**Product**
A portable, battery-driven fusion splicer for single optical fibres that aligns them by their cores. It has a built-in cleaver, sleeve oven, power meter and red-light fault locator.

**Who needs it and why**
Fitters joining fibre in streets, cellars and on masts. They now carry a splicer, a cleaver and a tester, and the cut depends on their hand.

**What it must do**
- Take fibres of 80 to 150 µm cladding with 0.25 or 0.9 mm coating, cords up to 3 mm and flat drop cable of 2 × 3 mm.
- Correct at least 0.2 mm of offset, either way, in both directions across the fibre.
- Pull every splice with 2 N.
- Cleave without skill, leaving 8 to 16 mm of bare fibre.
- Shrink sleeves of 25 to 60 mm; oven at 200 °C within 20 s.
- Work in a 10 m/s wind.
- Never strike the arc with the fibres exposed.

**Power**
- 80 splices with sleeves in a 5-hour shift.
- Battery under 100 Wh for air travel, swapped without tools.
- Existing charger: 13.5 V, 4.8 A, 5.5 × 2.1 mm barrel plug.

**Carrying**
- At most 330 mm front to back, 210 mm wide and 210 mm high, closed, handle down, latch in any position.
- At most 3.5 kg with battery.
- Hand-carried or on a strap: 60 N on the handle, 30 N on each strap ring.
- Often set down on concrete.
- A travel hood, developed separately, must locate and latch on it.
- Room for tools 150 mm long.

**Connections**
- SC and FC plugs (2.5 mm ferrule) for meter and locator.
- USB type A socket to power a lamp or phone.

**Volume and cost**
- 8,000 a year.
- Works cost at most €600.

---

**Two fibre lines in one box**

Cleaving and splicing both need the fibre to run left to right, with a clear way out at the side. My splicing base is 120 mm wide and the cleaver's about 100 mm. Side by side they need 220 mm, more than the 210 mm allowed, so they stand one behind the other: cleaver in a low front deck, then keys and a 5 inch screen leaning back 37°, then the splicing point 164 mm above the ground, with the oven behind it. Battery and tool drawer share the tub underneath.

The shift sets the battery. I estimate 8 W for screen, cameras and controller, so 5 hours take 40 Wh. Eighty sleeves at 36 W for 30 s take 24 Wh, which makes 64 Wh. Six 2.6 Ah cells hold 58 Wh and twelve hold 115 Wh, over the air limit. Nine, three in series and three in parallel, give 11.1 V × 7.8 Ah = 87 Wh. In one row they would be 164 mm long, and with the release catch and USB socket beside them would need a longer tub. I stack them five and four; the height is available.

**Moving a fibre by fractions of a micron**

Offset has to be corrected in two directions. A two-axis stage on one side would carry one drive on top of another. Piezo stacks stretch about 0.1 %, so a 20 mm stack gives 0.02 mm and needs a lever of 20:1 for the 0.4 mm total range. Instead each V-groove gets one axis. It stands on a moulded arm that bends about a neck 1 mm thick, placed 15 mm behind and 15 mm below the fibre, so the groove moves at 45°. The same arm turned round on the other side moves at 90° to the first. One mould serves both, which is where the cost aim decides.

A geared stepper turns an eccentric of 0.7 mm throw through ±45°, lifting the arm ±0.49 mm at 36 mm from the neck. The groove, 21 mm from the neck, moves ±0.29 mm. A half step of 0.03° gives about 0.2 µm. The neck strains by at most 0.3 %, which glass-filled PBT bears, as it breaks at about 2 %.

Each of the two fibre holders beside the arc rides on a bought size 7 linear guide, driven by an M4 × 0.5 screw. One 0.36° step is 0.5 µm. A coil spring pushes the carriage toward the arc with about 6 N at home and 3.5 N at full feed, so the nut always bears on the same flank. The proof pull loads that flank further: 6 + 2 = 8 N at worst, against 12 N rated. A 125 µm fibre under 2 N carries 163 MPa and stretches 0.23 %. Over the 31 mm left between the clamps once each side has fed 3 mm, that is 0.07 mm, or some 140 steps, so I set the pull by counting steps and save a force sensor. An 80 µm fibre needs some 340 steps, a 150 µm one 97. All four drives find home on cast stops, which saves the optical switches too.

Two microscopes look up from below at 45° to either side, with lamps in the wind cover. Cameras in the cover would lose their place each time it opened. Sprung plungers in the cover hold the fibres in the grooves with 0.025 N. The 7.5 mm of bare 125 µm fibre between plunger and holder would buckle at about 0.15 N, so it still feeds.

Guides, arms and electrode seats must agree with one another. They sit on one aluminium die casting whose seats are milled in one set-up.

**A cut that doesn't depend on the hand**

Shutting the cleaver lid pinches the fibre between rubber pads and trips a Hall switch. A gearmotor at 1,000 rpm on the same M4 × 0.5 thread pushes a carbide disc under the fibre, 7.3 mm in 0.9 s. A cam on the blade's slider holds the anvil up for 5.1 mm, then a 35° ramp lets it drop and break the nicked fibre. A full 9 mm stroke runs the disc's ratchet against a pawl and turns it by one of 24 positions.

If the coating ends at the holder's nose, 10.5 mm stays bare. In the splicer that puts the fibre's end 3 mm short of the arc, and the feed is 4 mm.

**Heat, wind and high voltage**

The oven's trough is 0.5 mm aluminium and weighs about 1.3 g. Heating it by 180 K takes some 210 J, or 6 s at 36 W. From a nearly empty battery, at 9 V, the 12 V foil gives 20 W and takes 10 s; the rest of the 20 s is for sleeve and losses. The body under it is glass-filled PPS. Lid and end clamps turn as one, and the taut fibre presses a finger on each clamp that shuts them.

The wind cover's front skirt shuts behind a brow on the shell that stands 5 mm above its foot, and the fibres leave through notches at the sides. A Hall switch under the cover's magnet is to gate the arc supply.

**Carrying it**

I design for 60 N on the handle and 30 N on each ring. The grip spans about 140 mm. Taken as a beam that only rests on its ends, it sees 60 × 140 / 4 = 2,100 N·mm. Counting only the upper 7.5 mm of the grip, where it is the full 4.4 mm thick, the section modulus is 24 mm³ and the stress at most 87 MPa. Nylon with 30 % glass bears about 100 MPa even when moist, and the grip's stiff corners lower the bending moment. A hand spreads the pull over some 80 mm, and the whole 14 mm high section has 34 mm³, so a truer figure is 60 × (140 / 4 − 80 / 8) / 34 = 44 MPa, with 60 N already twice the box's weight. Each half of the split D-ring takes 15 N over at most 7.8 mm, which is 112 MPa in 2.2 mm stainless wire that yields at about 200. Rubber bumpers wrap the tub's corners. A lip 4.5 mm high and a bought toggle latch wait for the hood.

**Making 8,000 a year**

That volume pays for moulds. Tub, floor, shell, cover and battery case are PC-ABS V0, because lithium cells, a heater and a 6 kV supply sit inside. Carriages, fibre holders and cleaver lid are zinc die castings, with drilled and reamed holes. Brackets, holder lids and trough are blanked and folded, so bends keep a radius and holes stay clear of them. Lead screws and eccentrics are turned. Motors, guides, cameras, screen, cells, blade, V-grooves, electrodes and arc supply are bought. One bracket fits all five motors.

Assembly goes in units. Cameras, guides, arms and drives go on the main base; screen, keys and cleaver into the shell. The base is screwed into the shell, then both V-grooves are bonded on one gauge wire stretched through the holders. Electrodes, oven and cover follow. Battery, catch and boards go into the tub, and the shell is screwed on. After floor and bumpers come side plates, rings, handle, latch and flaps, and last the drawer.

**Check against the brief**

- Size: met; about 182 of 210 mm over drawer pull and strap lug, 295 of 330 mm with the latch swung out, 190 of 210 mm high.
- Mass: 3.09 kg budgeted against 3.5 kg; to be weighed.
- Fibre range: V, cord way and stepped clamp pads are shaped for it; to be tested with each cable. An 80 µm fibre buckles at only 0.025 N, so its feed under the plungers is the doubtful case. With a friction of 0.2 at plunger and V, springs of 0.06 N would resist with 0.2 × 2.4 × 0.06 = 0.03 N and buckle it. So I wind them from 0.12 mm wire: at 0.015 N/mm, pressed together by 1.7 mm, they give 0.025 N, which resists with 0.012 N. Whether that still seats a curled fibre, or a stiff one of 150 µm, is to be tested.
- Offset: met for 0.2 mm in one direction, which takes 0.14 of the ±0.29 mm on each of two axes at 90°. Both directions at once take 0.28 mm on one axis and leave nothing for tolerances, so the eccentric's throw must grow.
- Proof pull: to be tested. It is counted, not measured, so a slipping clamp would lower it unseen; the clamps' grip must be measured first.
- Cleave length: met, 10.5 mm within 8 to 16, if the fitter lays the coating's end at the holder's nose. Cut quality is to be tested.
- Sleeves: 60 mm fits the 62 mm bed, but the foil is 58 mm long. Shrinking at the ends and heating time are to be tested.
- Wind: to be tested. The cover has no gasket; if the arc wavers, it needs one.
- Arc interlock: the switch is built in, its circuit isn't in the model yet. Stuck on, it would let the arc strike, so a second switch must be added; to be tested.
- Shift: 64 of 87 Wh by estimate, and the other 23 must feed arc, motors and USB; to be tested.
- Battery: met, 87 of 100 Wh, released by a push button.
- Handle and rings: stresses as above; ring brackets, screws and inserts are to be pull-tested.
- Setting down on concrete: to be tested.
- Hood: lip and latch are there; fit to be tested.
- Tools: met, the drawer is 169 mm long inside at its rim, for 150.
- Charger, USB, SC and FC: met by the bought sockets and 4.5 mm port noses. USB gives power only.
- Cost: not costed; parts, moulds and labour must be summed against €600 before release. Shared arms, carriages and brackets, homing on stops and the counted pull serve it.

One trade-off remains: a V-groove can't be replaced in the field, because both are bonded in place on one gauge wire. I must ask the buyer whether the splicer may go back to the works for that.

design.py (build123d, millimetres) builds the pieces and their assembly, and ends with product, the parts list, where each made piece names the folder of its shop programs. Its other words: bodies: what moves as one, the first standing still; joins: how the copies of a body hold; joints: a tree, each at 0 in the pose drawn; stops: copies that meet at the end of a range; couples: gears, screws, belts and cables; followers: pushed along until they touch; springs: their two ends; cables: drawn only; order: each copy with the way it comes from, and how far; show: about six seconds of the product at work; pushed: stays until it is moved on; bends: pressed aside as the other moves; limbs: a latch, tab or flap that bends as part of its piece; yearly: how many are made in a year; spec: the ratings, loads, sizes and flows of such a product; tools: tool points with their payload. Part 1 of 4:

FILE: design.py
"""Core-aligning fibre fusion splicer with a built-in cleaver, sleeve oven, power meter and fault locator."""
import math
from collections import namedtuple

from build123d import *


ADD, CUT, KEEP = Mode.ADD, Mode.SUBTRACT, Mode.INTERSECT
UP, DOWN, RIGHT, LEFT, BACK, FRONT = (0, 0, 1), (0, 0, -1), (1, 0, 0), (-1, 0, 0), (0, 1, 0), (0, -1, 0)
SIDES = (1, -1)
WALL, INSIDE_R = 2.5, 1.25  # of the housings
PILOT, SMALL_PILOT, CLEAR = 2.3, 1.7, 3.3  # holes for tapping screws of 2.9 and 2.2
Bore = namedtuple("Bore", "at way d depth pitch", defaults=[0])  # machined after moulding; tapped if it has a pitch

# Tub and floor
TUB_X, TUB_Y, TUB_R, TUB_DRAFT = 82.5, 122, 28, 1.5
FLOOR_Z, LEDGE_Z, LIP_Z, SHELF_Z, SEAM_Z = 4, 58, 62.5, 66, 72
STEP_INSET, COLLAR_INSET = 4.3, 6.8
LUG_Z = (47.5, 55)
LATCH_Y, LATCH_SCREWS = -123, [(s * 5, 54) for s in SIDES]
BAY_Y, BAY_Z, BAY_R, BAY_END = (-5, 95), (11.5, 52), 9, -4
DRAWER_Y, DRAWER_Z, DRAWER_X = (-86, 93), (8, 43), (14, 82.3)
TRAY_Y, TRAY_WALL, PULL_Z = (-83, 90), 1.8, 30
TURN_Y, TURN_Z, TURN_X, TURN_FLOOR, TURN_GAP, SPIGOT = 5, 49.5, 82.6, 2.5, 0.6, 6.1
FRAME, TURN_PIP = 2.5, (15.5, 51.5)  # the raised rims of bay and drawer, and a pip beside the turn button
BUTTON_Y, BUTTON_Z = (-36, -19.5), (29.5, 46.5)
CATCH_AT, CATCH_FACE, CATCH_HOOK, CATCH_SWING = (-73, -42), -78.8, -20, 3.6
CATCH_SPRING_Y, CATCH_SPRING_Z, CATCH_SPRING_X = -28, 42, (-76.8, -64)
USB_Y, USB_Z, USB_FACE = -80, 29.3, -81
USB_TETHER, USB_TONGUE = (USB_Y - 5, USB_Z - 5.8), (11.1, 1.84, 1)
PORT_Y, PORT_Z, PORT_X, PORT_PANEL, PORT_FLAP_X = (-8.5, 6), 75.5, 69, (-25, 23), 72.5
PORT_NOSE, PORT_THREAD, PORT_TETHER = (4.5, 6), 9, -20  # the nose enters an SC or FC plug
TOWERS = [(x * 57, y * 104.5) for x in SIDES for y in SIDES] + [(5, -17.5)]
FOOT_SCREWS = [(x * 68, y * 106) for x in SIDES for y in SIDES]
SHELL_SCREWS = [(x * 62, y) for x in SIDES for y in (-97, -66)]
BOARD_Z, BOARD_Y, BOARD_SIZE = 72, 20, (116, 95)
BOARD_SCREWS = [(x * 53, BOARD_Y + y * 42.5) for x in SIDES for y in SIDES]
PLUGS = {"battery": (8, 41), "heater": (26, 41), "arc": (-11, 41), "thermistor": (40, 41), "oven lid": (32, 1), "wind cover": (44, 1),  # on the main board
         "right feed": (47, 28), "right eccentric": (33, 28), "left feed": (-47, 28), "left eccentric": (-33, 28),
         "rear camera": (11, -6), "front camera": (-11, -6), "screen": (0, -40), "keys": (-23.5, -41), "cleaver motor": (-41, -41), "cleaver lid": (26, -41),
         "lamps": (38, -41), "USB": (-48, -24), "meter": (46, -26), "locator": (46, -11), "chassis": (-54, 0)}
ARC_SUPPLY_Y, ARC_SUPPLY_SCREWS = 86.5, 31
SOCKET_Y, SOCKET_Z, SOCKET_SCREWS, SHELF_HOLE = 45, 15, [(7, 31), (7, 59)], (6, 70.5)
BAY_KEY_Y, BAY_KEY_Z, CASE_NOSE = 72.3, 14.4, BAY_END + 3  # a rib keeps out a battery that is upside down
EJECTOR_AT, EJECTOR_WIDE, EJECTOR_T, EJECTOR_R = (8.6, 15, 13), 10, 0.5, 1
EJECTOR_LEGS, EJECTOR_BENDS = (8, 2, 30, 3), (90, -14, 35)
BUMPER_X, BUMPER_Y, BUMPER_Z, BUMPER_T = 41, 101.5, 41.5, 4
GROOVE_Z, GROOVE_PITCH = 9, 8.2

# Shell, side plates and handle
SHELL_X, SHELL_Y, SHELL_R, LEAN, SIDE_WALL = 75.4, 115.2, 21.5, 5, 3
DECK_Z, KEY_Z, BROW_Z, TOP_Z = 78, 96.5, 161, 156
STEP_Y, BROW_Y = -59.5, (0.8, 15)
SCREEN_TILT, GLASS, WINDOW, SCREEN_DOWN = 37, (127, 75, 0.9), (112, 68), 40
PANEL, PANEL_LEDGE = (120.7, 75.8, 3), 5  # the stock 5 inch module, behind the window
KEY_Y, KEY_PITCH, KEY_SIZE, KEY_BOARD_Z = -52.4, 19.7, (12.5, 6.5), 87.4
KEYS = [(KEY_PITCH * (i - 2.5), KEY_Y) for i in range(6)]
KEY_SCREWS = [(2 * KEY_PITCH * i, KEY_Y) for i in (-1, 0, 1)]
DECK_PADS, DECK_PAD = [(s * 65, -77) for s in SIDES], (11.5, 8, 1)
HINGE_Y, HINGE_Z, POST_X, POST_R, POST_SEAM = 10, 168, (52, 67.6), 8, 60.8
STOP_R, STOP_START, STOP_SUNK, COVER_SWING = 5, -50, 6, 100
HINGE_PLATE, HINGE_PLATE_Y, HINGE_PLATE_SCREWS = (60, 11, 0.91), 8.7, 24.8
PLATE_T, PLATE_OUTLINE = 1.21, [(-56.5, SEAM_Z + 0.2, 1.5), (87.3, SEAM_Z + 0.2, 1), (87.3, 141, 1), (-6.2, 141, 1)]
PLATE_SCREWS = [(-42.8, 84.8), (-13.5, 124.6), (81.5, 131), (81.5, 76.5)]
RING_Y, RING_Z, RING_SPAN, RING_DROP, RING_WIRE = 23.5, 135.3, 29, 8, 2.2
RING_SCREWS = [(RING_Y + s * RING_SPAN / 2, RING_Z) for s in SIDES]
HAT_T, HAT_R, HAT_WIDE, HAT_HIGH, HAT_TOP, HAT_EAR, CURL_R, CURL_WIDE = 0.91, 1, 8, 5.6, 10.5, 10, 1.3, 9
BAND_Z, BAND_T, BAND_PLAY, HANDLE_SEAT, HANDLE_SWING = (141.5, 155.5), 2.6, 0.4, 69.8, 233.5
GRIP_T, GRIP_BEVEL, GRIP_GATE = 4.4, 6.5, 45

# Splicing core, about the arc
ARC = Vector(0, 46, 164)
CORE_TOP, CORE_T, CORE_SIZE = -28, 3, (120, 72)
CORE_SCREWS = [(54, -24), (34, 32), (-54, 24), (-34, -32)]
LENS_R, CAMERA_SCREWS, RAMP_X = (11, 20, 23), 5.8, 11.5  # lens face, ramp and camera face, from the fibre
RAIL_X, RAIL_Z, RAIL_HOLES, BLOCK_H = 39, -17.5, 15, 8  # miniature guide of size 7
BLOCK_HOLES = [(x * 4, y * 6) for x in SIDES for y in SIDES]
PEG, PEG_HOLE, PEG_LONG = 2, 2.03, 2  # moulded or cast locating pegs, in reamed holes
HOLDER_X, HOLDER_T, HOLDER_HOLES, HOLDER_PEGS, FEED = 32, 5, [(15, s * 4.7) for s in SIDES], [(s * 15, 0) for s in SIDES], 4
HOLDER_PIN, HOLDER_MAGNET, HOLDER_MAGNET_Y, FLAP_T, FLAP_SWING, FLAP_SHIFT = (6.2, 2.1), (15, 4, 3), -5.6, 0.76, 107.5, 5.5
HOLDER_FACE, HOLDER_GROOVE = -0.2, -0.35  # in this V of 120 degrees, coatings of 0.25 and 0.9 lie within 0.2 of the fibre's line
CORD_WAY, CORD_STEP = [(1.8, 0), (1.6, -0.75), (0.7, -1.5)], (2, 0.8)  # behind the V: takes cords of 2 to 3, and drop cable of 2 x 3
FLAP_LEGS, FLAP_BENDS, FLAP_R = (8.4, 1.4, 6, 2.5), (-70, 70, 35), 0.8  # the lid shuts 0.5 over its magnet
DRIVE_Y, DRIVE_H, FEED_MOTOR_X, ALIGN_MOTOR_X = 21.5, 7.2, 45, 22
BRACKET_T, BRACKET_HOLES, MOTOR_HOLES = 0.91, (9.5, 6.3), 4.5
LEAD_HUB, LEAD_END, LEAD_D, LEAD_PITCH, HUB_D, SET_SCREW_Z = (3.2, 11.7), 26.2, 4, 0.5, 8, 6.6
NUT, NUT_SLOT, NUT_CLEAR = (7, 3.2), (7.3, 3.3), 4.6  # the nuts float, so that a screw out of line doesn't bind
NUT_X, FEED_SPRING, FEED_SPRING_X = (25.6, 32.8), (12.6, -16.8), (30.2, 40)
ARM_X, ARM_WIDE, ARM_T, NECK, NECK_T, NECK_LONG = 15, 5.2, 3.6, 15, 1, 5
ARM_SCREWS, ARM_PEGS, ARM_SPRING_Y, ARM_SPRING_TOP = (24, 29), [(ARM_X, y) for y in (20, 33)], -12.5, -6.5
CAM_Z, THROW, CAM_SWING, CAM_STOP_R = (3.6, 9.6), 0.7, 45, 6  # the eccentric's set screw stands out, and finds home on a post
GROOVE_X, GROOVE_BLOCK, GROOVE_HORNS = 5.3, (4.4, 6, 5), (7, 8.5)
GAP, ELECTRODE_D, COLLAR_Y, SEAT_T = 1.5, 2, (14.5, 18), 4.5
SEAT_SCREWS, CAP_SCREWS, CAP_T, CAP_GAP, LEAD_HOLE_Y = (8.5, 23), (8.5, 15), 4.5, 0.3, 22.5
SEAT_PEGS, RIB_X, RIB_HIGH = [(s * 4.8, SEAT_SCREWS[1]) for s in SIDES], (3.2, 4.4), 2.5  # over the rib it is 10 from the terminal to any screw

# Wind cover: rows of x, front top, crown, rear knee (y), rear top
COVER_X, COVER_Y, COVER_Z, KNUCKLE_X, KNUCKLE_R, SWEEP_R = 64, (15.3, 75), TOP_Z, (33.4, 51.8), 6.5, 9.6
COVER_ROWS = [(25, 179.3, 189.4, 61, 179), (28, 179.2, 187.2, 60.5, 178), (32.5, 178.8, 183.4, 60, 177), (37, 178, 182, 60.5, 176.5), (58, 174.5, 178.5, 65, 174.5)]
STRIP_X, STRIP_Z, STRIP_T, STRIP_PROUD = 22.8, 163.8, 1.6, 0.7
LAMP_Z, LAMP_SIZE, LAMP_SCREWS, LAMP_PLUG = 178, (42, 34), 15.5, (11, 13.5)
PRESSER_X, PRESSER_D, PRESSER_HEAD, PRESSER_FLAT, PRESSER_PLAY, PRESSER_FLANGE = 5, 3, (8.3, 9.3), 1.6, 0.8, 1.5
COVER_MAGNETS = [(s * 45, 68.5) for s in SIDES]
PAD, CLAMP_PAD = (4.5, 7, 1.5), (16, 4.4)

# Oven
OVEN_X, OVEN_Y, OVEN_Z, OVEN_WALL, WELL_X = 62.5, (79, 102.5), 172.5, 2.1, 38
OVEN_HINGE, OVEN_KNUCKLE, OVEN_LUG_X, OVEN_SWING = (99, 175.5), 2.8, (38.2, 43.5), 94
TROUGH_Y, TROUGH_Z, TROUGH, TROUGH_SCREWS, TROUGH_DROP = 89, 170.2, (62, 6.6, 4.5, 0.5), 35.2, 8  # takes a 60 sleeve
OVEN_SCREWS, OVEN_MAGNET, OVEN_PAD_X, OVEN_PAD = [(s * 22, 96.4) for s in SIDES], (43.5, 84.5), 53, (7, 4.5, 6)
LINK_PINS, LINK_X, CABLE_HOLE = [(84.5, 178), (91.8, 178)], 34.2, 11
OVEN_LID_Z, LID_MAGNET, LID_MAGNET_AT = 182, (10, 5, 4), (30, 83.5)
RACK_T, RACK_LONG, RACK_R, RACK_LIP, RACK_BENDS = 0.61, 74, 0.8, (10.3, 2), (-90, 45)
RACK_HINGE, RACK_CURL, RACK_LUG_X, RACK_SWING = (104.6, 160.2), 1.1, (37.3, 42), 96
CLAMP_X, CLAMP_TOP = 37.5, (187.5, 182)  # at the front and at the rear

# Cleaver
CUT_X, CUT_Y, CUT_Z = -3, -81, 80  # where the blade crosses the fibre
CLEAVER_Z, CLEAVER_HOLDER_X = (66, 69.5), -32
CLEAVER_SCREWS, DECK_SCREW = [(-47, -99), (42, -101.5), (30, -62)], (-13, -99.5)
PIVOT, ARM_PIN, LID_SWING, LID_TOP, LID_WALL, PIN_TIGHT = (41.2, 79.7), (37.3, 87.6), 85.5, 100.5, 1.8, 2.98
PAD_X, PAD_PLATE, PAD_SCREWS = 7.4, (5, 20, 0.91), 6
SLIDE_X, SLIDE_Y, CLEAVE, STROKE, BLADE_Y = -19, -89.5, 7.3, 9, -84.5  # a cleave ends short of the pawl, the full stroke indexes the blade
CUT_MOTOR = (-37, -60)
BLADE_D, BLADE_T, BLADE_FLAT, BLADE_BORE, NICK = 20, 1.6, 7, 5, 0.03
TEETH, RATCHET_R, RATCHET_T, BLADE_GAP = 24, (5.2, 6.5), 1, 0.4
AXLE_THROW, AXLE_JOURNAL, AXLE_HEAD, AXLE_KEY = 0.25, (4, 3.9), (7.5, 1.3), 2
PAWL_T, PAWL_WIDE, PAWL_R, PAWL_LEGS, PAWL_BEND, PAWL_DOWN = 0.2, 5, 1, (5.5, 11), 25, 5.5
ANVIL_FOOT, ANVIL_DROP, ANVIL_GUIDE, CLAMP_Z, CLAMP_SCREW_X = (CUT_X - 2.3, CUT_Y - 6.3), 1, (81.5, 89.5), (84, 86, 87.5), 11
ANVIL_DWELL, ANVIL_RAMP, ANVIL_FALL, HAMMER_SLOT = 5.1, 35, 1.2, (1.2, 0.8)  # the slider's cam, and the blade's way through the hammer
KNOB_X, KNOB_Z = 38, 93.4


def tan(degrees):
    return math.tan(math.radians(degrees))


def outline(points, plane=Plane.XY):
    """A closed outline; a third number rounds its corner."""
    with BuildSketch() as sketch:
        with BuildLine():
            Polyline(*[p[:2] for p in points], close=True)
        make_face()
        for x, y, r in (p for p in points if len(p) > 2 and p[2]):
            fillet(sketch.vertices().sort_by_distance((x, y, 0))[0], r)
    return plane * sketch.face()


def corners(u, v, r=0):
    return [(u[0], v[0], r), (u[1], v[0], r), (u[1], v[1], r), (u[0], v[1], r)]


def about(middle, size):
    return middle - size / 2, middle + size / 2


def grown(span, by):
    return span[0] - by, span[1] + by


def pulled(points, plane, span, draft, mode):
    """Extrudes an outline from span[0] to span[1] along the plane's normal, narrowing by the draft."""
    way, length = math.copysign(1, span[1] - span[0]), abs(span[1] - span[0])
    points = [(u, way * v, r and r[0] and max(r[0], length * tan(draft) + 0.2)) for u, v, *r in points]
    if sum(a[0] * b[1] - a[1] * b[0] for a, b in zip(points, points[1:] + points[:1])) < 0:
        points.reverse()
    start = Plane(plane.z_dir * span[0], plane.x_dir, plane.z_dir * way)
    solid = Solid.extrude(outline(points, start), start.z_dir * length)
    add(solid.draft([f for f in solid.faces() if abs(f.normal_at().dot(start.z_dir)) < 0.5], start, draft) if draft else solid, mode=mode)


def prism(points, z, draft=0, mode=ADD):
    return pulled(points, Plane.XY, z, draft, mode)


def across(points, x, draft=0, mode=ADD):
    """An outline in y and z, extruded along x."""
    return pulled(points, Plane.YZ, x, draft, mode)


def along(points, y, draft=0, mode=ADD):
    """An outline in x and z, extruded along y."""
    return pulled(points, Plane.XZ, (-y[0], -y[1]), draft, mode)


def block(x, y, z, draft=0, r=0, mode=ADD):
    return prism(corners(x, y, r), z, draft, mode)


def rod(at, way, d, length, draft=0, mode=ADD):
    with Locations(Plane(at, z_dir=way)):
        if draft:
            Cone(d / 2, d / 2 - length * tan(draft), length, align=(Align.CENTER, Align.CENTER, Align.MIN), mode=mode)
        else:
            Cylinder(d / 2, length, align=(Align.CENTER, Align.CENTER, Align.MIN), mode=mode)


def posts(places, d, z, draft=0, mode=ADD):
    """Upright bosses or holes, d across at z[0]."""
    ends, height = (d / 2, d / 2 - abs(z[1] - z[0]) * tan(draft))[::1 if z[1] > z[0] else -1], abs(z[1] - z[0])
    with Locations(*[(x, y, sum(z) / 2) for x, y in places]):
        Cone(*ends, height, mode=mode) if draft else Cylinder(d / 2, height, mode=mode)


def pegs(places, z):
    """Two locating pegs, hanging from z; the second is narrower along the line through both."""
    (x, y), (u, v) = places
    with BuildSketch(Plane.XY.offset(z)) as pair:
        with Locations((x, y)):
            Circle(PEG / 2)
        with Locations((u, v)):
            Ellipse(PEG / 2 - 0.2, PEG / 2, rotation=math.degrees(math.atan2(v - y, u - x)))
    extrude(pair.sketch, -PEG_LONG)


def slots(places, size, plane, depth, draft=0, mode=ADD):
    with BuildSketch(plane) as ovals:
        with Locations(*places):
            SlotOverall(max(size), min(size), rotation=90 * (size[1] > size[0]))
    extrude(ovals.sketch, depth, taper=draft, mode=mode)


def drill(bores):
    for b in bores:
        rod(Vector(b.at) - Vector(b.way) * 0.4, b.way, b.d, b.depth + 0.4, mode=CUT)
        if b.pitch:
            rod(b.at, b.way, b.d - b.pitch, b.depth + 3 * b.pitch, mode=CUT)


def bent(plane, width, t, legs, bends, r):
    """Sheet that starts along the plane's x with its underside on it, and folds toward y by each of bends."""
    for leg, angle in zip(legs, (*bends, 0)):
        if leg:
            extrude(outline(corners((0, leg), (0, t)), plane), width / 2, both=True)
        plane = Plane(plane.location * Pos(leg, 0))
        if angle:
            centre = t + r if angle > 0 else -r
            end = outline(corners((0, t), about(0, width)), Plane(plane.origin, plane.y_dir, plane.x_dir))
            revolve(end, Axis(plane.from_local_coords((0, centre, 0)), plane.z_dir * math.copysign(1, angle)), abs(angle))
            plane = Plane(plane.location * Pos(0, centre) * Rot(0, 0, angle) * Pos(0, -centre))


def seat(at, way=UP):
    """The place of a screw whose head stands toward way."""
    return Plane(at, z_dir=way).location


# ---------------------------------------------------------------- tub

def tub_plan(inset, z, mode=ADD, draft=TUB_DRAFT):
    return block(about(0, 2 * (TUB_X - inset)), about(0, 2 * (TUB_Y - inset)), z, draft, TUB_R - inset, mode)


def tub_side(z):
    return TUB_X - (z - FLOOR_Z) * tan(TUB_DRAFT)


def shell_side(z):
    return SHELL_X - (z - SEAM_Z) * tan(LEAN)


def on_side(s, y, z, out=0):
    """The place on the leaning side s, with z out of it and y up it."""
    normal = Vector(s, 0, tan(LEAN)).normalized()
    return Plane(Vector(s * shell_side(z), y, z) + normal * out, (0, s, 0), normal)


def side_pilots(places):
    return [Bore(p.origin, -p.z_dir, PILOT, 7.5) for p in (on_side(s, y, z, -PLATE_T) for s in SIDES for y, z in places)]


def tub_room():
    with BuildPart() as room:
        for inset, z in ((WALL, (FLOOR_Z, LEDGE_Z - WALL)), (STEP_INSET + WALL, (LEDGE_Z - WALL, SHELF_Z - WALL))):
            tub_plan(inset, z)
            fillet(room.edges().group_by(Axis.Z)[-1], INSIDE_R)
        for x, z in LATCH_SCREWS:  # bosses
            block(about(x, 5), (-120, -116.2), (LEDGE_Z - WALL, z - 2.6), 1, mode=CUT)
    return room.part


def strap_lug(s):
    with BuildPart() as lug:
        prism([(s * 79, -86.5), (s * 89.8, -90, 3), (s * 88.5, -106.3, 3), (s * 75.5, -106.8)], LUG_Z)
        along([(s * 70, LUG_Z[0] - 0.1), (s * 95, LUG_Z[0] + 0.6), (s * 95, 60), (s * 70, 60)], (-80, -115), mode=KEEP)
    return lug.part


def lug_slots(mode=ADD):
    for s in SIDES:
        prism([(s * 86.9, -93, 1), (s * 86.1, -103.8, 1), (s * 82, -103.8, 1), (s * 83, -93, 1)], LUG_Z[::-1], 2, mode)


def rim_notches(mode=ADD):
    for s in SIDES:
        for y in (-68, 72):
            block((s * (TUB_X - WALL - 0.2), s * 90), about(y, 3), (FLOOR_Z, FLOOR_Z + 2.4), mode=mode)


BUMPER_PEG = Vector(49, tub_side(34) + TUB_Y - TUB_X, 34)
TUB_BORES = [*side_pilots(PLATE_SCREWS[3:]), *(Bore((PORT_X, y, PORT_Z), LEFT, 6.2, 4) for y in PORT_Y), Bore((PORT_X, PORT_TETHER, PORT_Z), LEFT, 2.6, 4),
             *(Bore((x * BUMPER_PEG.X, y * BUMPER_PEG.Y, BUMPER_PEG.Z), (0, -y, 0), 4.1, 4) for x in SIDES for y in SIDES)]


def shelf_rib(points, z):
    """Hangs from the shelf down to z, with a rounded root."""
    under, spans = SHELF_Z - WALL, [(min(c), max(c)) for c in zip(*(p[:2] for p in points))]
    with BuildPart() as rib:
        block(*(grown(span, 1.2) for span in spans), (under, under + 1))
        prism(points, (under, z), 0.5)
        fillet(rib.faces().filter_by(Axis.Z).sort_by(Axis.Z)[1].inner_wires()[0].edges(), 0.9)
    return rib.part

def make_tub(drilled=True):
    under = SHELF_Z - WALL
    with BuildPart() as tub:
        tub_plan(STEP_INSET, (LEDGE_Z, SHELF_Z))
        fillet(tub.edges().group_by(Axis.Z)[-1], 1.2)
        tub_plan(0, (FLOOR_Z, LEDGE_Z))
        tub_plan(COLLAR_INSET, (SHELF_Z, SEAM_Z))
        tub_plan(COLLAR_INSET + WALL, (SEAM_Z, SHELF_Z), CUT)
        fillet(tub.faces().filter_by_position(Axis.Z, *about(SHELF_Z, 0.1)).sort_by(SortBy.AREA)[-1].edges(), INSIDE_R)
        edge = tub_side(LEDGE_Z)
        for s in SIDES:
            # lips that hold the hood's rim, and strap lugs
            for y in [(-77, 85)] if s < 0 else [(-77, PORT_PANEL[0]), (PORT_PANEL[1], 85)]:
                block((s * edge, s * (edge - 1.5)), y, (LEDGE_Z, LIP_Z), TUB_DRAFT)
            block(about(0, 106), (s * (edge + TUB_Y - TUB_X), s * (edge + TUB_Y - TUB_X - 1.5)), (LEDGE_Z, LIP_Z), TUB_DRAFT)
            add(strap_lug(s))
        lug_slots(CUT)
        along([(-16, 16, 2), (16, 16, 2), (16, LIP_Z), (-16, LIP_Z)], (-119.5, LATCH_Y), 1)
        along(corners((-11, 11), (18.5, 20.5)), (LATCH_Y, LATCH_Y + 0.8), mode=CUT)
        rod((TUB_X - 3, TURN_Y, TURN_Z), RIGHT, 10, TURN_X - TUB_X + 3, 1)
        rod((TURN_X, TURN_Y, TURN_Z), RIGHT, SPIGOT, TURN_FLOOR + TURN_GAP, 0.5)
        rod((TUB_X - 2, *TURN_PIP), RIGHT, 3.4, 2, 10)
        across(corners(grown(BAY_Y, FRAME), grown(BAY_Z, FRAME), BAY_R + FRAME), (2 - TUB_X, -TUB_X - 0.2), 3)
        across(corners(grown(DRAWER_Y, FRAME), (DRAWER_Z[0] - 1, DRAWER_Z[1] + FRAME + 1), 1), (TUB_X - 2, DRAWER_X[1] + 0.1), 3)
        add(tub_room(), mode=CUT)
        # left side: battery bay, release button and USB socket; right side: drawer
        across(corners(BAY_Y, BAY_Z, BAY_R), (-77, -85), mode=CUT)
        across(corners(about(SOCKET_Y, 10), about(BAY_Z[0], 0.8)), (-77, -85), mode=CUT)  # a relief for the vestiges of the battery's two gates
        across(corners(BUTTON_Y, BUTTON_Z, 1), (-77, -85), mode=CUT)
        across(corners(about(USB_Y, 16), about(USB_Z, 15), 2), (-80.6, -85), mode=CUT)
        across(corners(about(USB_Y, 14), about(USB_Z, 7)), (-77, -85), mode=CUT)
        rod((-85, *USB_TETHER), RIGHT, 2.2, 8, mode=CUT)
        rod((-85, USB_Y + 10, USB_Z - 4), RIGHT, 1.5, 4, mode=CUT)
        across(corners(DRAWER_Y, (0, DRAWER_Z[1]), 1), (77, 85), mode=CUT)
        rod((TURN_X + 4, TURN_Y, TURN_Z), LEFT, PILOT, 9, mode=CUT)
        for x, z in LATCH_SCREWS:
            rod((x, LATCH_Y, z), BACK, PILOT, 7, mode=CUT)
        rim_notches(CUT)
        # on the shelf: port panel, posts for the side plates, bosses
        block((PORT_X, 80), PORT_PANEL, (SHELF_Z + 1, 90), mode=CUT)
        along([(PORT_X - 3, SHELF_Z, INSIDE_R), (PORT_X - 5, SHELF_Z), (PORT_X - 5, SHELF_Z - 1), (PORT_X + 1, SHELF_Z - 1), (PORT_X + 1, SHELF_Z + 1), (PORT_X, SHELF_Z + 1),
               (PORT_X - 0.15, 84), (PORT_X - 2.8, 84)], (-27, 25))
        for y in grown(PORT_PANEL, 1):
            block((PORT_X - 1, 73.2), about(y, 2), (SHELF_Z, 83.5), 0.6)
        y, z = PLATE_SCREWS[3]
        for s in SIDES:
            outer = [(s * (shell_side(h) - PLATE_T), h) for h in (SHELF_Z, z + 3.5)]
            with BuildPart() as post:
                along([*outer, (s * 67, z + 3.5), (s * 66.5, SHELF_Z)], about(y, 6))
                block(about(0, 200), about(y, 5.6), (SHELF_Z, 90), 1, mode=KEEP)
        posts(BOARD_SCREWS + [(s * ARC_SUPPLY_SCREWS, ARC_SUPPLY_Y) for s in SIDES], 6.2, (SHELF_Z, BOARD_Z), 1)
        posts(TOWERS, 6.2, (SHELF_Z, BOARD_Z - 0.8), 1)
        posts(SHELL_SCREWS, CLEAR, (SHELF_Z, under), mode=CUT)
        block((-52.6, 48.6), (-106.6, -34), (SHELF_Z, under), 2, 3, CUT)
        block(about(CUT_MOTOR[0], 16), (-40, -25), (SHELF_Z, under), 2, 3, CUT)
        posts([SHELF_HOLE], 14.5, (SHELF_Z, under), 2, CUT)
        # under the shelf: guides for battery and drawer, and the catch's pivot, spring seat and stop
        for x, y, z in [((-76, -6), 20, BAY_Z[1]), ((-76, -6), 70, BAY_Z[1]), ((54, 76), TRAY_Y[0] + 0.4, DRAWER_Z[1] - 0.5), ((16, 76), TRAY_Y[1] - 0.4, DRAWER_Z[1] - 0.5)]:
            add(shelf_rib(corners(x, about(y, 1.8)), z))
        posts([CATCH_AT], 7.6, (under, BUTTON_Z[1]), 0.5)
        posts([CATCH_AT], SPIGOT, (BUTTON_Z[1], BUTTON_Z[0]), 0.5)
        posts([CATCH_AT], PILOT, (BUTTON_Z[0], BUTTON_Z[0] + 12), 0.5, CUT)
        posts([CATCH_AT], 3.4, (SEAM_Z, BUTTON_Z[1] + 1), 0.5, CUT)
        seat_x = CATCH_SPRING_X[1]
        add(shelf_rib([(seat_x - 1.4, -31.9), (seat_x + 2, -31.9), (seat_x + 2, -24, INSIDE_R), (-51.7, -24), (-51.7, -12), (-54.2, -12), (-54.2, -21.8, INSIDE_R), (seat_x - 1.4, -21.8)], BUTTON_Z[0] + 3))
        rod((seat_x, CATCH_SPRING_Y, CATCH_SPRING_Z), LEFT, 5.3, 2, mode=CUT)
        posts(BOARD_SCREWS + TOWERS + [(s * ARC_SUPPLY_SCREWS, ARC_SUPPLY_Y) for s in SIDES], PILOT, (BOARD_Z, under), mode=CUT)
        if drilled:
            drill(TUB_BORES)
    return tub.part


def make_floor():
    top, under = FLOOR_Z + WALL, SHELF_Z - WALL
    with BuildPart() as floor:
        tub_plan(WALL + 0.25, (FLOOR_Z, top))
        block((TUB_X - 4, TUB_X), grown(DRAWER_Y, -0.25), (FLOOR_Z, DRAWER_Z[0]), TUB_DRAFT)  # the drawer's sill
        block((TUB_X - 2, TUB_X + 1), about(0, 80), (FLOOR_Z, DRAWER_Z[0]), TUB_DRAFT, 0.8)
        rim_notches(CUT)
        # rails, key, side guides and end stops for battery and drawer
        for y in (15, 80):
            block((-78, BAY_END), about(y, 1.6), (top, BAY_Z[0] + 0.2), 1)
            block((BAY_END, BAY_END + 1.8), about(y, 12), (top, 22), 0.5)
        block((-75.5, -66), about(BAY_KEY_Y, 1.8), (top, BAY_KEY_Z), 1)
        for y, s in ((BAY_Y[0] + 0.3, -1), (BAY_Y[1] - 0.8, 1)):
            prism([(-40, y + s), (-22, y), (-8, y), (-8, y + 1.8 * s), (-22, y + 1.8 * s), (-40, y + 2.8 * s)], (top, 26), 0.5)
        for y in (-60, 0, 68):
            block((DRAWER_X[0], TUB_X - 3.5), about(y, 1.6), (top, DRAWER_Z[0] + 0.3), 1)
        block((DRAWER_X[0] - 1.4, DRAWER_X[0] + 0.3), (-112, 112), (top, 16), 0.5)
        for y in (TRAY_Y[0] - 0.7, TRAY_Y[1] + 0.7):
            block((20, 76), about(y, 1.8), (top, 18), 0.5)
        posts(TOWERS, 12, (top, under), 1)
        posts(TOWERS, 8.4, (FLOOR_Z, under - 2.2), 1, CUT)
        posts(TOWERS, CLEAR, (under - 2.2, under), mode=CUT)
        posts(FOOT_SCREWS, 6, (top, 12), 1)
        posts(FOOT_SCREWS, PILOT, (FLOOR_Z, 12), mode=CUT)
        posts(SOCKET_SCREWS, 6, (top, SOCKET_Z), 1)
        posts(SOCKET_SCREWS, PILOT, (SOCKET_Z, top), mode=CUT)
        posts([EJECTOR_AT[:2]], 6, (top, EJECTOR_AT[2]), 1)
        posts([EJECTOR_AT[:2]], PILOT, (EJECTOR_AT[2], top), mode=CUT)
    return floor.part


def barbed(at, way, d, length):
    """A rubber stalk that is pulled through a hole, and stays in it."""
    rod(at, way, d, length)
    rod(Vector(at) + Vector(way) * length, way, d + 1.2, 2.5, 20)


def make_bumper():
    """At the front right; turned round, at the rear left."""
    centre = (TUB_X - TUB_R, TUB_R - TUB_Y, 0)
    diagonal = Plane(centre, (1, 1, 0), (1, -1, 0))
    with BuildPart() as skin:
        for row in range(4):
            slots([(-21, GROOVE_Z + row * GROOVE_PITCH)], (17, 3.2), diagonal, 40)
            slots([(2.2, GROOVE_Z + row * GROOVE_PITCH)], (21.5, 3.2), diagonal, 40)
        tub_plan(-BUMPER_T / 2, (0, 50), CUT)
    with BuildPart() as bumper:
        tub_plan(-BUMPER_T, (0, BUMPER_Z))
        fillet(bumper.edges().group_by(Axis.Z)[-1], 2.5)
        fillet(bumper.edges().group_by(Axis.Z)[0], 1.5)
        prism([(BUMPER_X, -BUMPER_Y, 3), (BUMPER_X, -126.6, 4.5), (86.4, -126.6), (86.4, -BUMPER_Y, 4)], (0, 45), TUB_DRAFT, KEEP)
        tub_plan(0, (FLOOR_Z, 50), CUT)
        add(skin.part, mode=CUT)
        barbed((BUMPER_PEG.X, -BUMPER_PEG.Y - 0.5, BUMPER_PEG.Z), BACK, 4, WALL + 0.6)
        x, y = FOOT_SCREWS[1]
        posts([(x, y)], 3, (0, FLOOR_Z), mode=CUT)
        posts([(x, y)], 6, (0, 2.6), mode=CUT)
    return bumper.part


def make_left_bumper():
    return mirror(make_bumper(), Plane.YZ)


def make_drawer():
    front, top, bottom = DRAWER_X[1], DRAWER_Z[1] - 0.8, DRAWER_Z[0] + 0.3
    with BuildPart() as room:
        block((DRAWER_X[0] + TRAY_WALL, front - WALL), grown(TRAY_Y, -TRAY_WALL), (top + 1, bottom + TRAY_WALL), 0.75, 1.7)
        fillet(room.edges().group_by(Axis.Z)[0], TRAY_WALL / 2)
    with BuildPart() as pocket:
        prism([(front, -42.5), (front + 8.2, -36.8, 2.5), (front + 8.2, 32.8, 2.5), (front, 38.5)], (PULL_Z, PULL_Z - 2), 3)
        fillet(pocket.edges().group_by(Axis.Z)[0], TRAY_WALL / 2)
    with BuildPart() as drawer:
        block((DRAWER_X[0], front + 5), TRAY_Y, (top, bottom), 0.75, 1.7 + TRAY_WALL)
        fillet(drawer.edges().group_by(Axis.Z)[0], 1.5 * TRAY_WALL)
        split(bisect_by=Plane.YZ.offset(front - 1), keep=Keep.BOTTOM)
        for z in (top + 0.5, bottom):
            block((front - WALL, front), grown(DRAWER_Y, -0.3), (PULL_Z, z), 0.75)
        prism([(front - 1, -46), (front + 10, -38, 4), (front + 10, 34, 4), (front - 1, 42)], (PULL_Z, PULL_Z - 4), 3)
        fillet(drawer.edges().filter_by(Axis.Y).sort_by_distance((front, 0, PULL_Z - 4))[0], TRAY_WALL / 2)
        add([room.part, pocket.part], mode=CUT)
    return drawer.part


def make_turn_button():
    """About its screw, with z out of the wall."""
    with BuildPart() as button:
        prism([(-6.9, 6.6, 5.5), (6.9, 6.6, 5.5), (4, -17, 3), (-4, -17, 3)], (0, 7), 2)
        fillet(button.edges().group_by(Axis.Z)[-1], 1)
        prism([(-3.6, -6.6, 1), (3.6, -6.6, 1), (2.2, -15, 1), (-2.2, -15, 1)], (0, 5), 2, CUT)
        posts([(0, 0)], SPIGOT + 0.2, (0, TURN_FLOOR), mode=CUT)
        posts([(0, 0)], 9.5, (7, TURN_FLOOR), 1, CUT)
    return button.part


def make_catch():
    """A pawl that props the battery; its hook's face lies square to the line to its pivot. Behind the button."""
    bottom, top, tip = BUTTON_Z[0] + 0.2, BUTTON_Z[1] - 0.1, BAY_Y[0] + 2.5
    with BuildPart() as catch:
        posts([CATCH_AT], 10.4, (bottom, top), 0.5)
        block((CATCH_FACE, CATCH_FACE + 3.2), (CATCH_AT[1], -8), (bottom, top), 0.5)
        prism([(CATCH_FACE + 1, -11), (CATCH_HOOK + 2, -11), (CATCH_HOOK + 2, -7), (CATCH_HOOK - 1.3, tip), (CATCH_HOOK - 3, tip), (CATCH_HOOK - 6, -8), (CATCH_FACE + 1, -8)], (bottom, bottom + 8), 0.5)
        x, y = CATCH_AT
        prism([(x + 1, y - 1.5), (CATCH_HOOK + 2, -9), (CATCH_HOOK - 3, -8), (x - 1, y + 1.5)], (bottom, bottom + 8), 0.5)  # the strut along that line
        posts([CATCH_AT], SPIGOT + 0.25, (top, bottom), 0.5, CUT)
        posts([(CATCH_HOOK - 2.2, -7.5)], 3.2, (bottom + 8, bottom), 0.5, CUT)
        across(corners(grown(BUTTON_Y, -2), grown(BUTTON_Z, -2), 1), (CATCH_FACE - 1, CATCH_FACE + 0.4), mode=CUT)
        rod((CATCH_SPRING_X[0], CATCH_SPRING_Y, CATCH_SPRING_Z), RIGHT, 5.3, 2, mode=CUT)
    return catch.part


CASE_X, CASE_WALL, CASE_PLAY, CASE_DRAFT = -80.5, 1.6, 0.25, 0.5
CELL_D, CELL_LONG = 18.4, 67
GAUGE_Z, GAUGE_LAMPS, GAUGE_KEY, CHARGE_AT = 46, (52, 46.7, 41.4, 36.1, 15.5), 7.5, (86.5, 42)
CONTACT_Y, CONTACT_Z, CASE_WINDOW = about(SOCKET_Y, 18), (SOCKET_Z + 2, SOCKET_Z + 9), (CATCH_HOOK - 6, CATCH_HOOK + 0.1)
CHARGE_DEEP = 11.3


def case_plan(inset, x, draft=CASE_DRAFT, mode=ADD):
    inset += CASE_PLAY
    across(corners(grown(BAY_Y, -inset), grown(BAY_Z, -inset), BAY_R - inset), x, draft, mode)


def key_groove(wall, mode):
    across(corners(about(BAY_KEY_Y, 2.3 + 2 * wall), (BAY_Z[0] - 3, BAY_KEY_Z + 0.2 + wall), 0.4 + wall), (-76.4 - wall, BAY_END + 1), -CASE_DRAFT, mode)


def case_room():
    with BuildPart() as room:
        case_plan(CASE_WALL, (CASE_X, BAY_END - CASE_WALL))
        key_groove(CASE_WALL, CUT)
        roots = room.faces().sort_by(Axis.Z)[0].edges().filter_by(lambda e: abs(e.center().Y - BAY_KEY_Y) < 4)
        fillet(roots + room.faces().sort_by(Axis.X)[-1].edges(), CASE_WALL / 2)
    return room.part


def make_battery_case():
    with BuildPart() as case:
        case_plan(0, (CASE_X, BAY_END))
        fillet(case.edges().group_by(Axis.X)[-1], 1.5 * CASE_WALL)
        add(case_room(), mode=CUT)
        key_groove(0, CUT)
        # the contact plate lies on a ledge in the nose, with room for its joints behind it
        across(corners(grown(CONTACT_Y, 1.5), grown(CONTACT_Z, 1.5), 1), (BAY_END, CASE_NOSE), 2)
        across(corners(CONTACT_Y, CONTACT_Z), (CASE_NOSE - CASE_WALL, CASE_NOSE), mode=CUT)
        across(corners(grown(CONTACT_Y, -1), grown(CONTACT_Z, -1)), (CASE_NOSE, BAY_END - CASE_WALL), 1, CUT)
        block(CASE_WINDOW, (BAY_Y[0], BAY_Y[0] + 4), about(BUTTON_Z[0] + 4.2, 10), mode=CUT)
    return case.part


def make_battery_face():
    front = CASE_X - WALL
    with BuildPart() as face:
        case_plan(0, (CASE_X, front), 1)
        fillet(face.edges().group_by(Axis.X)[0], 1)
        case_plan(CASE_WALL + 0.1, (CASE_X, CASE_X + 2), 2)
        case_plan(CASE_WALL + 1.1, (CASE_X + 2, CASE_X), 2, CUT)
        across(corners((BAY_Y[0], CHARGE_AT[0] - 4.5), about(39.5, 0.6)), (front, front + 0.3), mode=CUT)
        slots([(29.5, GAUGE_Z)], (56, 8.5), Plane.YZ.offset(front), 0.3, mode=CUT)
        for y, d in [*((y, 2.5) for y in GAUGE_LAMPS), (GAUGE_KEY, 5.5)]:
            rod((front, y, GAUGE_Z), RIGHT, d, WALL, mode=CUT)
        # a cup holds the charging socket all along, and takes the plug's push
        rod((CASE_X, *CHARGE_AT), RIGHT, 9.6, CHARGE_DEEP - 1.2, 0.5)
        rod((front, *CHARGE_AT), RIGHT, 7.2, CHARGE_DEEP, 0.5, CUT)
        rod((front, *CHARGE_AT), RIGHT, 5, CHARGE_DEEP + 2, mode=CUT)
    return face.part


def make_ejector():
    """A leaf spring that pops the released battery out by 5; about its screw, with x toward the battery."""
    with BuildPart() as leaf:
        bent(Plane((-EJECTOR_LEGS[0] / 2, 0, 0), RIGHT, FRONT), EJECTOR_WIDE, EJECTOR_T, EJECTOR_LEGS, EJECTOR_BENDS, EJECTOR_R)
        posts([(0, 0)], CLEAR, (0, EJECTOR_T), mode=CUT)
    return leaf.part


def usb_tongue(play=0):
    wide, thick, up = USB_TONGUE
    return corners(about(USB_Y, wide + play), about(USB_Z + up, thick + play))


def make_usb_flap():
    with BuildPart() as flap:
        across(corners(about(USB_Y, 15.4), about(USB_Z, 14.4), 1.8), (USB_FACE, -82.2), 3)
        across(corners(about(USB_Y, 12.9), about(USB_Z, 5.5)), (USB_FACE, -77.6))  # 0.4 tight in the mouth of a USB A socket
        across(usb_tongue(0.2), (USB_FACE, -77), mode=CUT)
        barbed((USB_FACE, *USB_TETHER), RIGHT, 2, 8)
        across(corners(about(USB_Y + 8.5, 5), about(USB_Z + 2, 7), 1), (-82.1, -83.2), 5)
    return flap.part


def make_port_flap():
    back, front = PORT_FLAP_X, PORT_FLAP_X + 3.4
    with BuildPart() as flap:
        y, z = grown(PORT_PANEL, -0.3), (SHELF_Z + 1.3, 83)
        across([(y[0], z[0], 1), (y[1], z[0], 1), (y[1], z[1], 3), (y[0], z[1], 3)], (back, front), 2)
        across(corners((y[1] - 4, y[1] + 6), (68.5, 75), 1.5), (front - 0.1, front + 2.1), 3)
        barbed((back, PORT_TETHER, PORT_Z), LEFT, 2.4, 11.5)
        for y in PORT_Y:
            rod((back, y, PORT_Z), RIGHT, PORT_NOSE[0] - 0.4, PORT_X + PORT_NOSE[1] - back, mode=CUT)  # tight on the port's nose
            rod((front, y, PORT_Z), RIGHT, 7.5, 0.4)
            rod((front, y, PORT_Z), RIGHT, 5, 0.4, mode=CUT)
    return flap.part


# ---------------------------------------------------------------- shell

SCREEN_UP = Vector(0, math.sin(math.radians(SCREEN_TILT)), math.cos(math.radians(SCREEN_TILT)))
SCREEN = Plane(Vector(0, BROW_Y[0], BROW_Z) - SCREEN_UP * SCREEN_DOWN, RIGHT, Vector(RIGHT).cross(SCREEN_UP))
CORE_BOSSES = [(x, ARC.Y + y) for x, y in CORE_SCREWS]
SHELL_BORES = side_pilots(PLATE_SCREWS[:3] + RING_SCREWS)


def shell_plan(inset, z=(SEAM_Z, 180), mode=ADD, draft=LEAN):
    inset += (z[0] - SEAM_Z) * tan(LEAN)
    return block(about(0, 2 * (SHELL_X - inset)), about(0, 2 * (SHELL_Y - inset)), z, draft, SHELL_R - inset, mode)


def shell_body(side=0, wall=0):
    face = lambda z: BROW_Y[0] + (z - BROW_Z) * tan(SCREEN_TILT) + wall / SCREEN_UP.Z
    with BuildPart() as body:
        shell_plan(side)
        across([(-130, 60), (-130, DECK_Z - wall), (STEP_Y - 2 + wall, DECK_Z - wall, 4 + wall), (STEP_Y + wall, KEY_Z - wall, 0 if wall == WALL else 2.8 - wall),
                (face(KEY_Z - wall), KEY_Z - wall, 1 + wall), (face(BROW_Z - wall), BROW_Z - wall), (BROW_Y[1] - wall - 0.1, BROW_Z - wall),
                (BROW_Y[1] - wall, TOP_Z - wall), (130, TOP_Z - wall), (130, 60)], (-90, 90), mode=KEEP)
        if not wall:
            rim = [e for e in body.edges() if e.center().Y < -1 and SEAM_Z + 5 < e.center().Z and (abs(e.center().X) > 55 or e.center().Y < -110)]
            fillet(rim, 2)
    return body.part


def shell_room():
    with BuildPart() as room:
        add(shell_body(SIDE_WALL, WALL))
        fillet(room.edges() - room.edges().group_by(Axis.Z)[0], INSIDE_R)
    return room.part


def polar(r, degrees):
    return HINGE_Y + r * math.cos(math.radians(degrees)), HINGE_Z + r * math.sin(math.radians(degrees))

def make_shell(drilled=True):
    outside, room, roof = shell_body(), shell_room(), TOP_Z - WALL
    with BuildPart() as inner:  # bosses and pads
        for places, d, z in [(SHELL_SCREWS, 6, (SHELF_Z, DECK_Z)), (CLEAVER_SCREWS, 6, (CLEAVER_Z[1], 85)), (KEY_SCREWS, 4.4, (KEY_BOARD_Z + 1.6, KEY_Z)),
                             (CORE_BOSSES, 6, (ARC.Z + CORE_TOP, BROW_Z)), (OVEN_SCREWS + COVER_MAGNETS[:1], 6.2, (roof - 4.5, TOP_Z)),
                             ([(s * HINGE_PLATE_SCREWS, HINGE_PLATE_Y) for s in SIDES], 6, (roof, BROW_Z))]:
            posts(places, d, z, -0.6)
        for y, z in PLATE_SCREWS[:3] + RING_SCREWS:
            half = 2.4 if (y, z) in RING_SCREWS else 2.9
            for s in SIDES:
                pad = [(s * (shell_side(h) - inset), h) for h, inset in ((z - 3.5, 2), (z - 3.5, 7.1), (BROW_Z, 7.1), (BROW_Z, 2))]
                with BuildPart() as rib:
                    along(pad, about(y, 9))
                    across([(y - half, z - 3.5), (y + half, z - 3.5), (y + half + 0.8, BROW_Z + 10), (y - half - 0.8, BROW_Z + 10)], (-90, 90), mode=KEEP)
        add(shell_body(1.5, 1.2), mode=KEEP)
        posts(SHELL_SCREWS, 6, (SHELF_Z, SEAM_Z), -0.6)
        posts(CLEAVER_SCREWS, 6, (CLEAVER_Z[1], SEAM_Z), -0.6)
    with BuildPart() as seam:  # a step round the inner half of the hinge post's cap
        block((50, POST_SEAM), (-10, 30), (180, HINGE_Z + 0.5), 2)
        rod((45, HINGE_Y, HINGE_Z), RIGHT, 2 * POST_R - 0.8, 20, mode=CUT)
    with BuildPart() as ears:  # hinge post and fibre guide
        across([(HINGE_Y - POST_R - 0.2, TOP_Z), (HINGE_Y + POST_R + 0.2, TOP_Z), (HINGE_Y + POST_R - 0.2, HINGE_Z + POST_R, POST_R - 0.3), (HINGE_Y - POST_R + 0.2, HINGE_Z + POST_R, POST_R - 0.3)], (50, 70))
        block(POST_X, (-10, 30), (TOP_Z, 180), 0.6, mode=KEEP)
        add(seam.part, mode=CUT)
        guide = [(-8.5, TOP_Z), (8.5, TOP_Z), (5.8, 163), (4.6, 163), (4.2, 166, 0.8), (2, 166, 0.8), (1.6, ARC.Z - 1.6)]
        with BuildPart() as fork:
            across([(ARC.Y + y, *rest) for y, *rest in guide + [(-y, *rest) for y, *rest in guide[:1:-1]]], (60, 70))
            block((62.8, 66.6), (20, 70), (TOP_Z, 170), 2, mode=KEEP)
        mirror(about=Plane.YZ)
    with BuildPart() as beside:
        across([(-57.1, SEAM_Z), (87.6, SEAM_Z), (87.6, 141.3), (-6.4, 141.3)], (-90, 90))
        shell_plan(PLATE_T, mode=CUT)
    with BuildPart() as shell:
        add([outside, *ears.solids()])
        add(room, mode=CUT)
        add(inner.solids())
        block(about(0, 12), (SHELL_Y, SHELL_Y - 2), (SEAM_Z, SEAM_Z + 2.2))  # a flat for the gate
        add(beside.solids(), mode=CUT)
        across([(-35, 60), (86, 60), (86, 124, 3), (3, 124, 3), (-35, 86, 3)], (-90, -66), mode=CUT)
        across([(-35, 60), (86, 60), (86, 124, 3), (3, 124, 3), (-35, 86, 3)], (66, 90), mode=CUT)
        # screen, keys and the cleaver's deck
        extrude(outline(corners(about(0, WINDOW[0]), about(0, WINDOW[1])), Plane(SCREEN.origin, RIGHT, -SCREEN.z_dir)), WALL + 0.5, taper=2, mode=CUT)
        slots(KEYS, [v + 0.4 for v in KEY_SIZE], Plane.XY.offset(KEY_Z - WALL), WALL, mode=CUT)
        prism([(-51, -90), (-14, -90), (-14, -95, 2), (-8.3, -95, 2), (-8.3, -102.5), (1.5, -102.5), (1.5, -95.5, 3), (48.5, -95.5, 1), (48.5, -66.3, 1),
               (-14, -66.3, 1), (-14, -70.7), (-51, -70.7)], (DECK_Z + 1, DECK_Z - WALL), mode=CUT)
        for x, y in DECK_PADS:
            block(about(x, DECK_PAD[0] + 0.3), about(y, DECK_PAD[1] + 0.3), (DECK_Z, DECK_Z - DECK_PAD[2]), r=1, mode=CUT)
        prism([(-65, -85), (-65, -109.5, 14), (65, -109.5, 14), (65, -85), (63.8, -85), (63.8, -108.3, 12.8), (-63.8, -108.3, 12.8), (-63.8, -85)], (DECK_Z, DECK_Z - 0.5), mode=CUT)
        with Locations((*DECK_SCREW, DECK_Z)):
            CounterSinkHole(1.1, 2.3, WALL, 90)
        # top: window over the splicing core, hinge plate, cable ways
        block(about(0, 106), about(ARC.Y, 27.4), (TOP_Z, roof), r=2, mode=CUT)
        block(about(0, 38), (COVER_Y[0] + WALL + 0.1, ARC.Y + 26.7), (TOP_Z, roof), r=2, mode=CUT)
        block(about(0, HINGE_PLATE[0] + 0.4), about(HINGE_PLATE_Y, HINGE_PLATE[1] + 0.4), (BROW_Z, BROW_Z - HINGE_PLATE[2]), r=1, mode=CUT)
        posts([(0, TROUGH_Y)], CABLE_HOLE, (TOP_Z, roof), mode=CUT)
        posts(COVER_MAGNETS[:1], 4.05, (TOP_Z, TOP_Z - 2), mode=CUT)
        posts(COVER_MAGNETS[:1], 3, (roof - 4.5, roof - 1), mode=CUT)
        posts(OVEN_SCREWS, PILOT, (TOP_Z, roof - 4.5), mode=CUT)
        posts([(s * HINGE_PLATE_SCREWS, HINGE_PLATE_Y) for s in SIDES], PILOT, (BROW_Z, roof), mode=CUT)
        posts(SHELL_SCREWS, PILOT + 0.1, (SHELF_Z, DECK_Z - 1.8), 0.5, CUT)
        posts(CLEAVER_SCREWS, PILOT, (CLEAVER_Z[1], DECK_Z - 1.2), mode=CUT)
        posts(KEY_SCREWS, SMALL_PILOT, (KEY_BOARD_Z, KEY_Z - 1.6), mode=CUT)
        posts(CORE_BOSSES, PILOT + 0.1, (ARC.Z + CORE_TOP, ARC.Z + CORE_TOP + 12), 0.5, CUT)
        # the posts take an insert at each end; the first of three slots stops the wind cover, the others core the post out
        for s in SIDES:
            rod((s * 70, HINGE_Y, HINGE_Z), (-s, 0, 0), 4, 19, mode=CUT)
            with BuildSketch(Plane.YZ.offset(s * 68)) as arcs:
                for start, size in ((STOP_START - 5, COVER_SWING + 3), (95, 70), (205, 55)):
                    with BuildLine(mode=Mode.PRIVATE) as line:
                        CenterArc((HINGE_Y, HINGE_Z), STOP_R, start, size)
                    SlotArc(line.edge(), 2.4)
            extrude(arcs.sketch, 17, (-s, 0, 0), mode=CUT)
        if drilled:
            drill(SHELL_BORES)
    return shell.part


def up_side(y, z):
    """A place on a side plate, in the plate's own flat."""
    return y, (z - SEAM_Z) / math.cos(math.radians(LEAN))


def plate_outline(notched):
    notch = [(PORT_PANEL[0], SEAM_Z + 0.2), (PORT_PANEL[0], 83.3, 3), (PORT_PANEL[1], 83.3, 3), (PORT_PANEL[1], SEAM_Z + 0.2)] * notched
    return [(*up_side(y, z), *r) for y, z, *r in PLATE_OUTLINE[:1] + notch + PLATE_OUTLINE[1:]]


PLATE_HOLES = [up_side(*p) for p in PLATE_SCREWS + RING_SCREWS]


def make_left_plate(notched=False):
    with BuildPart() as plate:
        prism(plate_outline(notched), (0, PLATE_T))
        posts(PLATE_HOLES, CLEAR, (0, PLATE_T), mode=CUT)
    return plate.part


def make_right_plate():
    return make_left_plate(notched=True)


HAT_LEGS = (HAT_EAR, HAT_HIGH - 2 * HAT_R - 2 * HAT_T, HAT_TOP, HAT_HIGH - 2 * HAT_R - 2 * HAT_T, HAT_EAR)
HAT_LONG = 2 * HAT_EAR + HAT_TOP + 4 * HAT_R + 2 * HAT_T
RING_OUT = HAT_HIGH - HAT_T - CURL_R


def make_ring_bracket():
    with BuildPart() as bracket:
        bent(Plane((-HAT_LONG / 2, 0, 0), RIGHT, FRONT), HAT_WIDE, HAT_T, HAT_LEGS, (90, -90, -90, 90), HAT_R)
        block(about(0, HAT_LONG), about(0, HAT_WIDE), (0, 9), r=3, mode=KEEP)
        bent(Plane((0, -HAT_WIDE / 2, HAT_HIGH - HAT_T), FRONT, LEFT), CURL_WIDE, HAT_T, (RING_DROP - HAT_WIDE / 2, 0), (-200,), CURL_R)
        posts([(s * RING_SPAN / 2, 0) for s in SIDES], CLEAR, (0, HAT_T), mode=CUT)
    return bracket.part


RING_R, RING_CORNER, RING_GAP = 7.8, 2.6, 0.4


def make_d_ring():
    with BuildPart() as ring:
        with BuildLine() as wire:
            half = Line((RING_GAP / 2, 0), (RING_R - RING_CORNER, 0))
            turn = JernArc(half @ 1, half % 1, RING_CORNER, -90)
            bow = JernArc(turn @ 1, turn % 1, RING_R, -180)
            turn = JernArc(bow @ 1, bow % 1, RING_CORNER, -90)
            Line(turn @ 1, (-RING_GAP / 2, 0))
        with BuildSketch(Plane.YZ.offset(RING_GAP / 2)):
            Circle(RING_WIRE / 2)
        sweep(path=wire.wire())
    return ring.part


def band_rear(z, thick=BAND_T):
    return SHELL_Y - SHELL_X + shell_side(z) + BAND_PLAY + thick


GRIP_EDGE = (band_rear(BAND_Z[0] + GRIP_BEVEL, GRIP_T), BAND_Z[0] + GRIP_BEVEL)


def handle_room():
    with BuildPart() as room:
        shell_plan(-BAND_PLAY, (SEAM_Z, BAND_Z[1]))
        shell_plan(-BAND_PLAY, (BAND_Z[1], 180), draft=1)
    return room.part
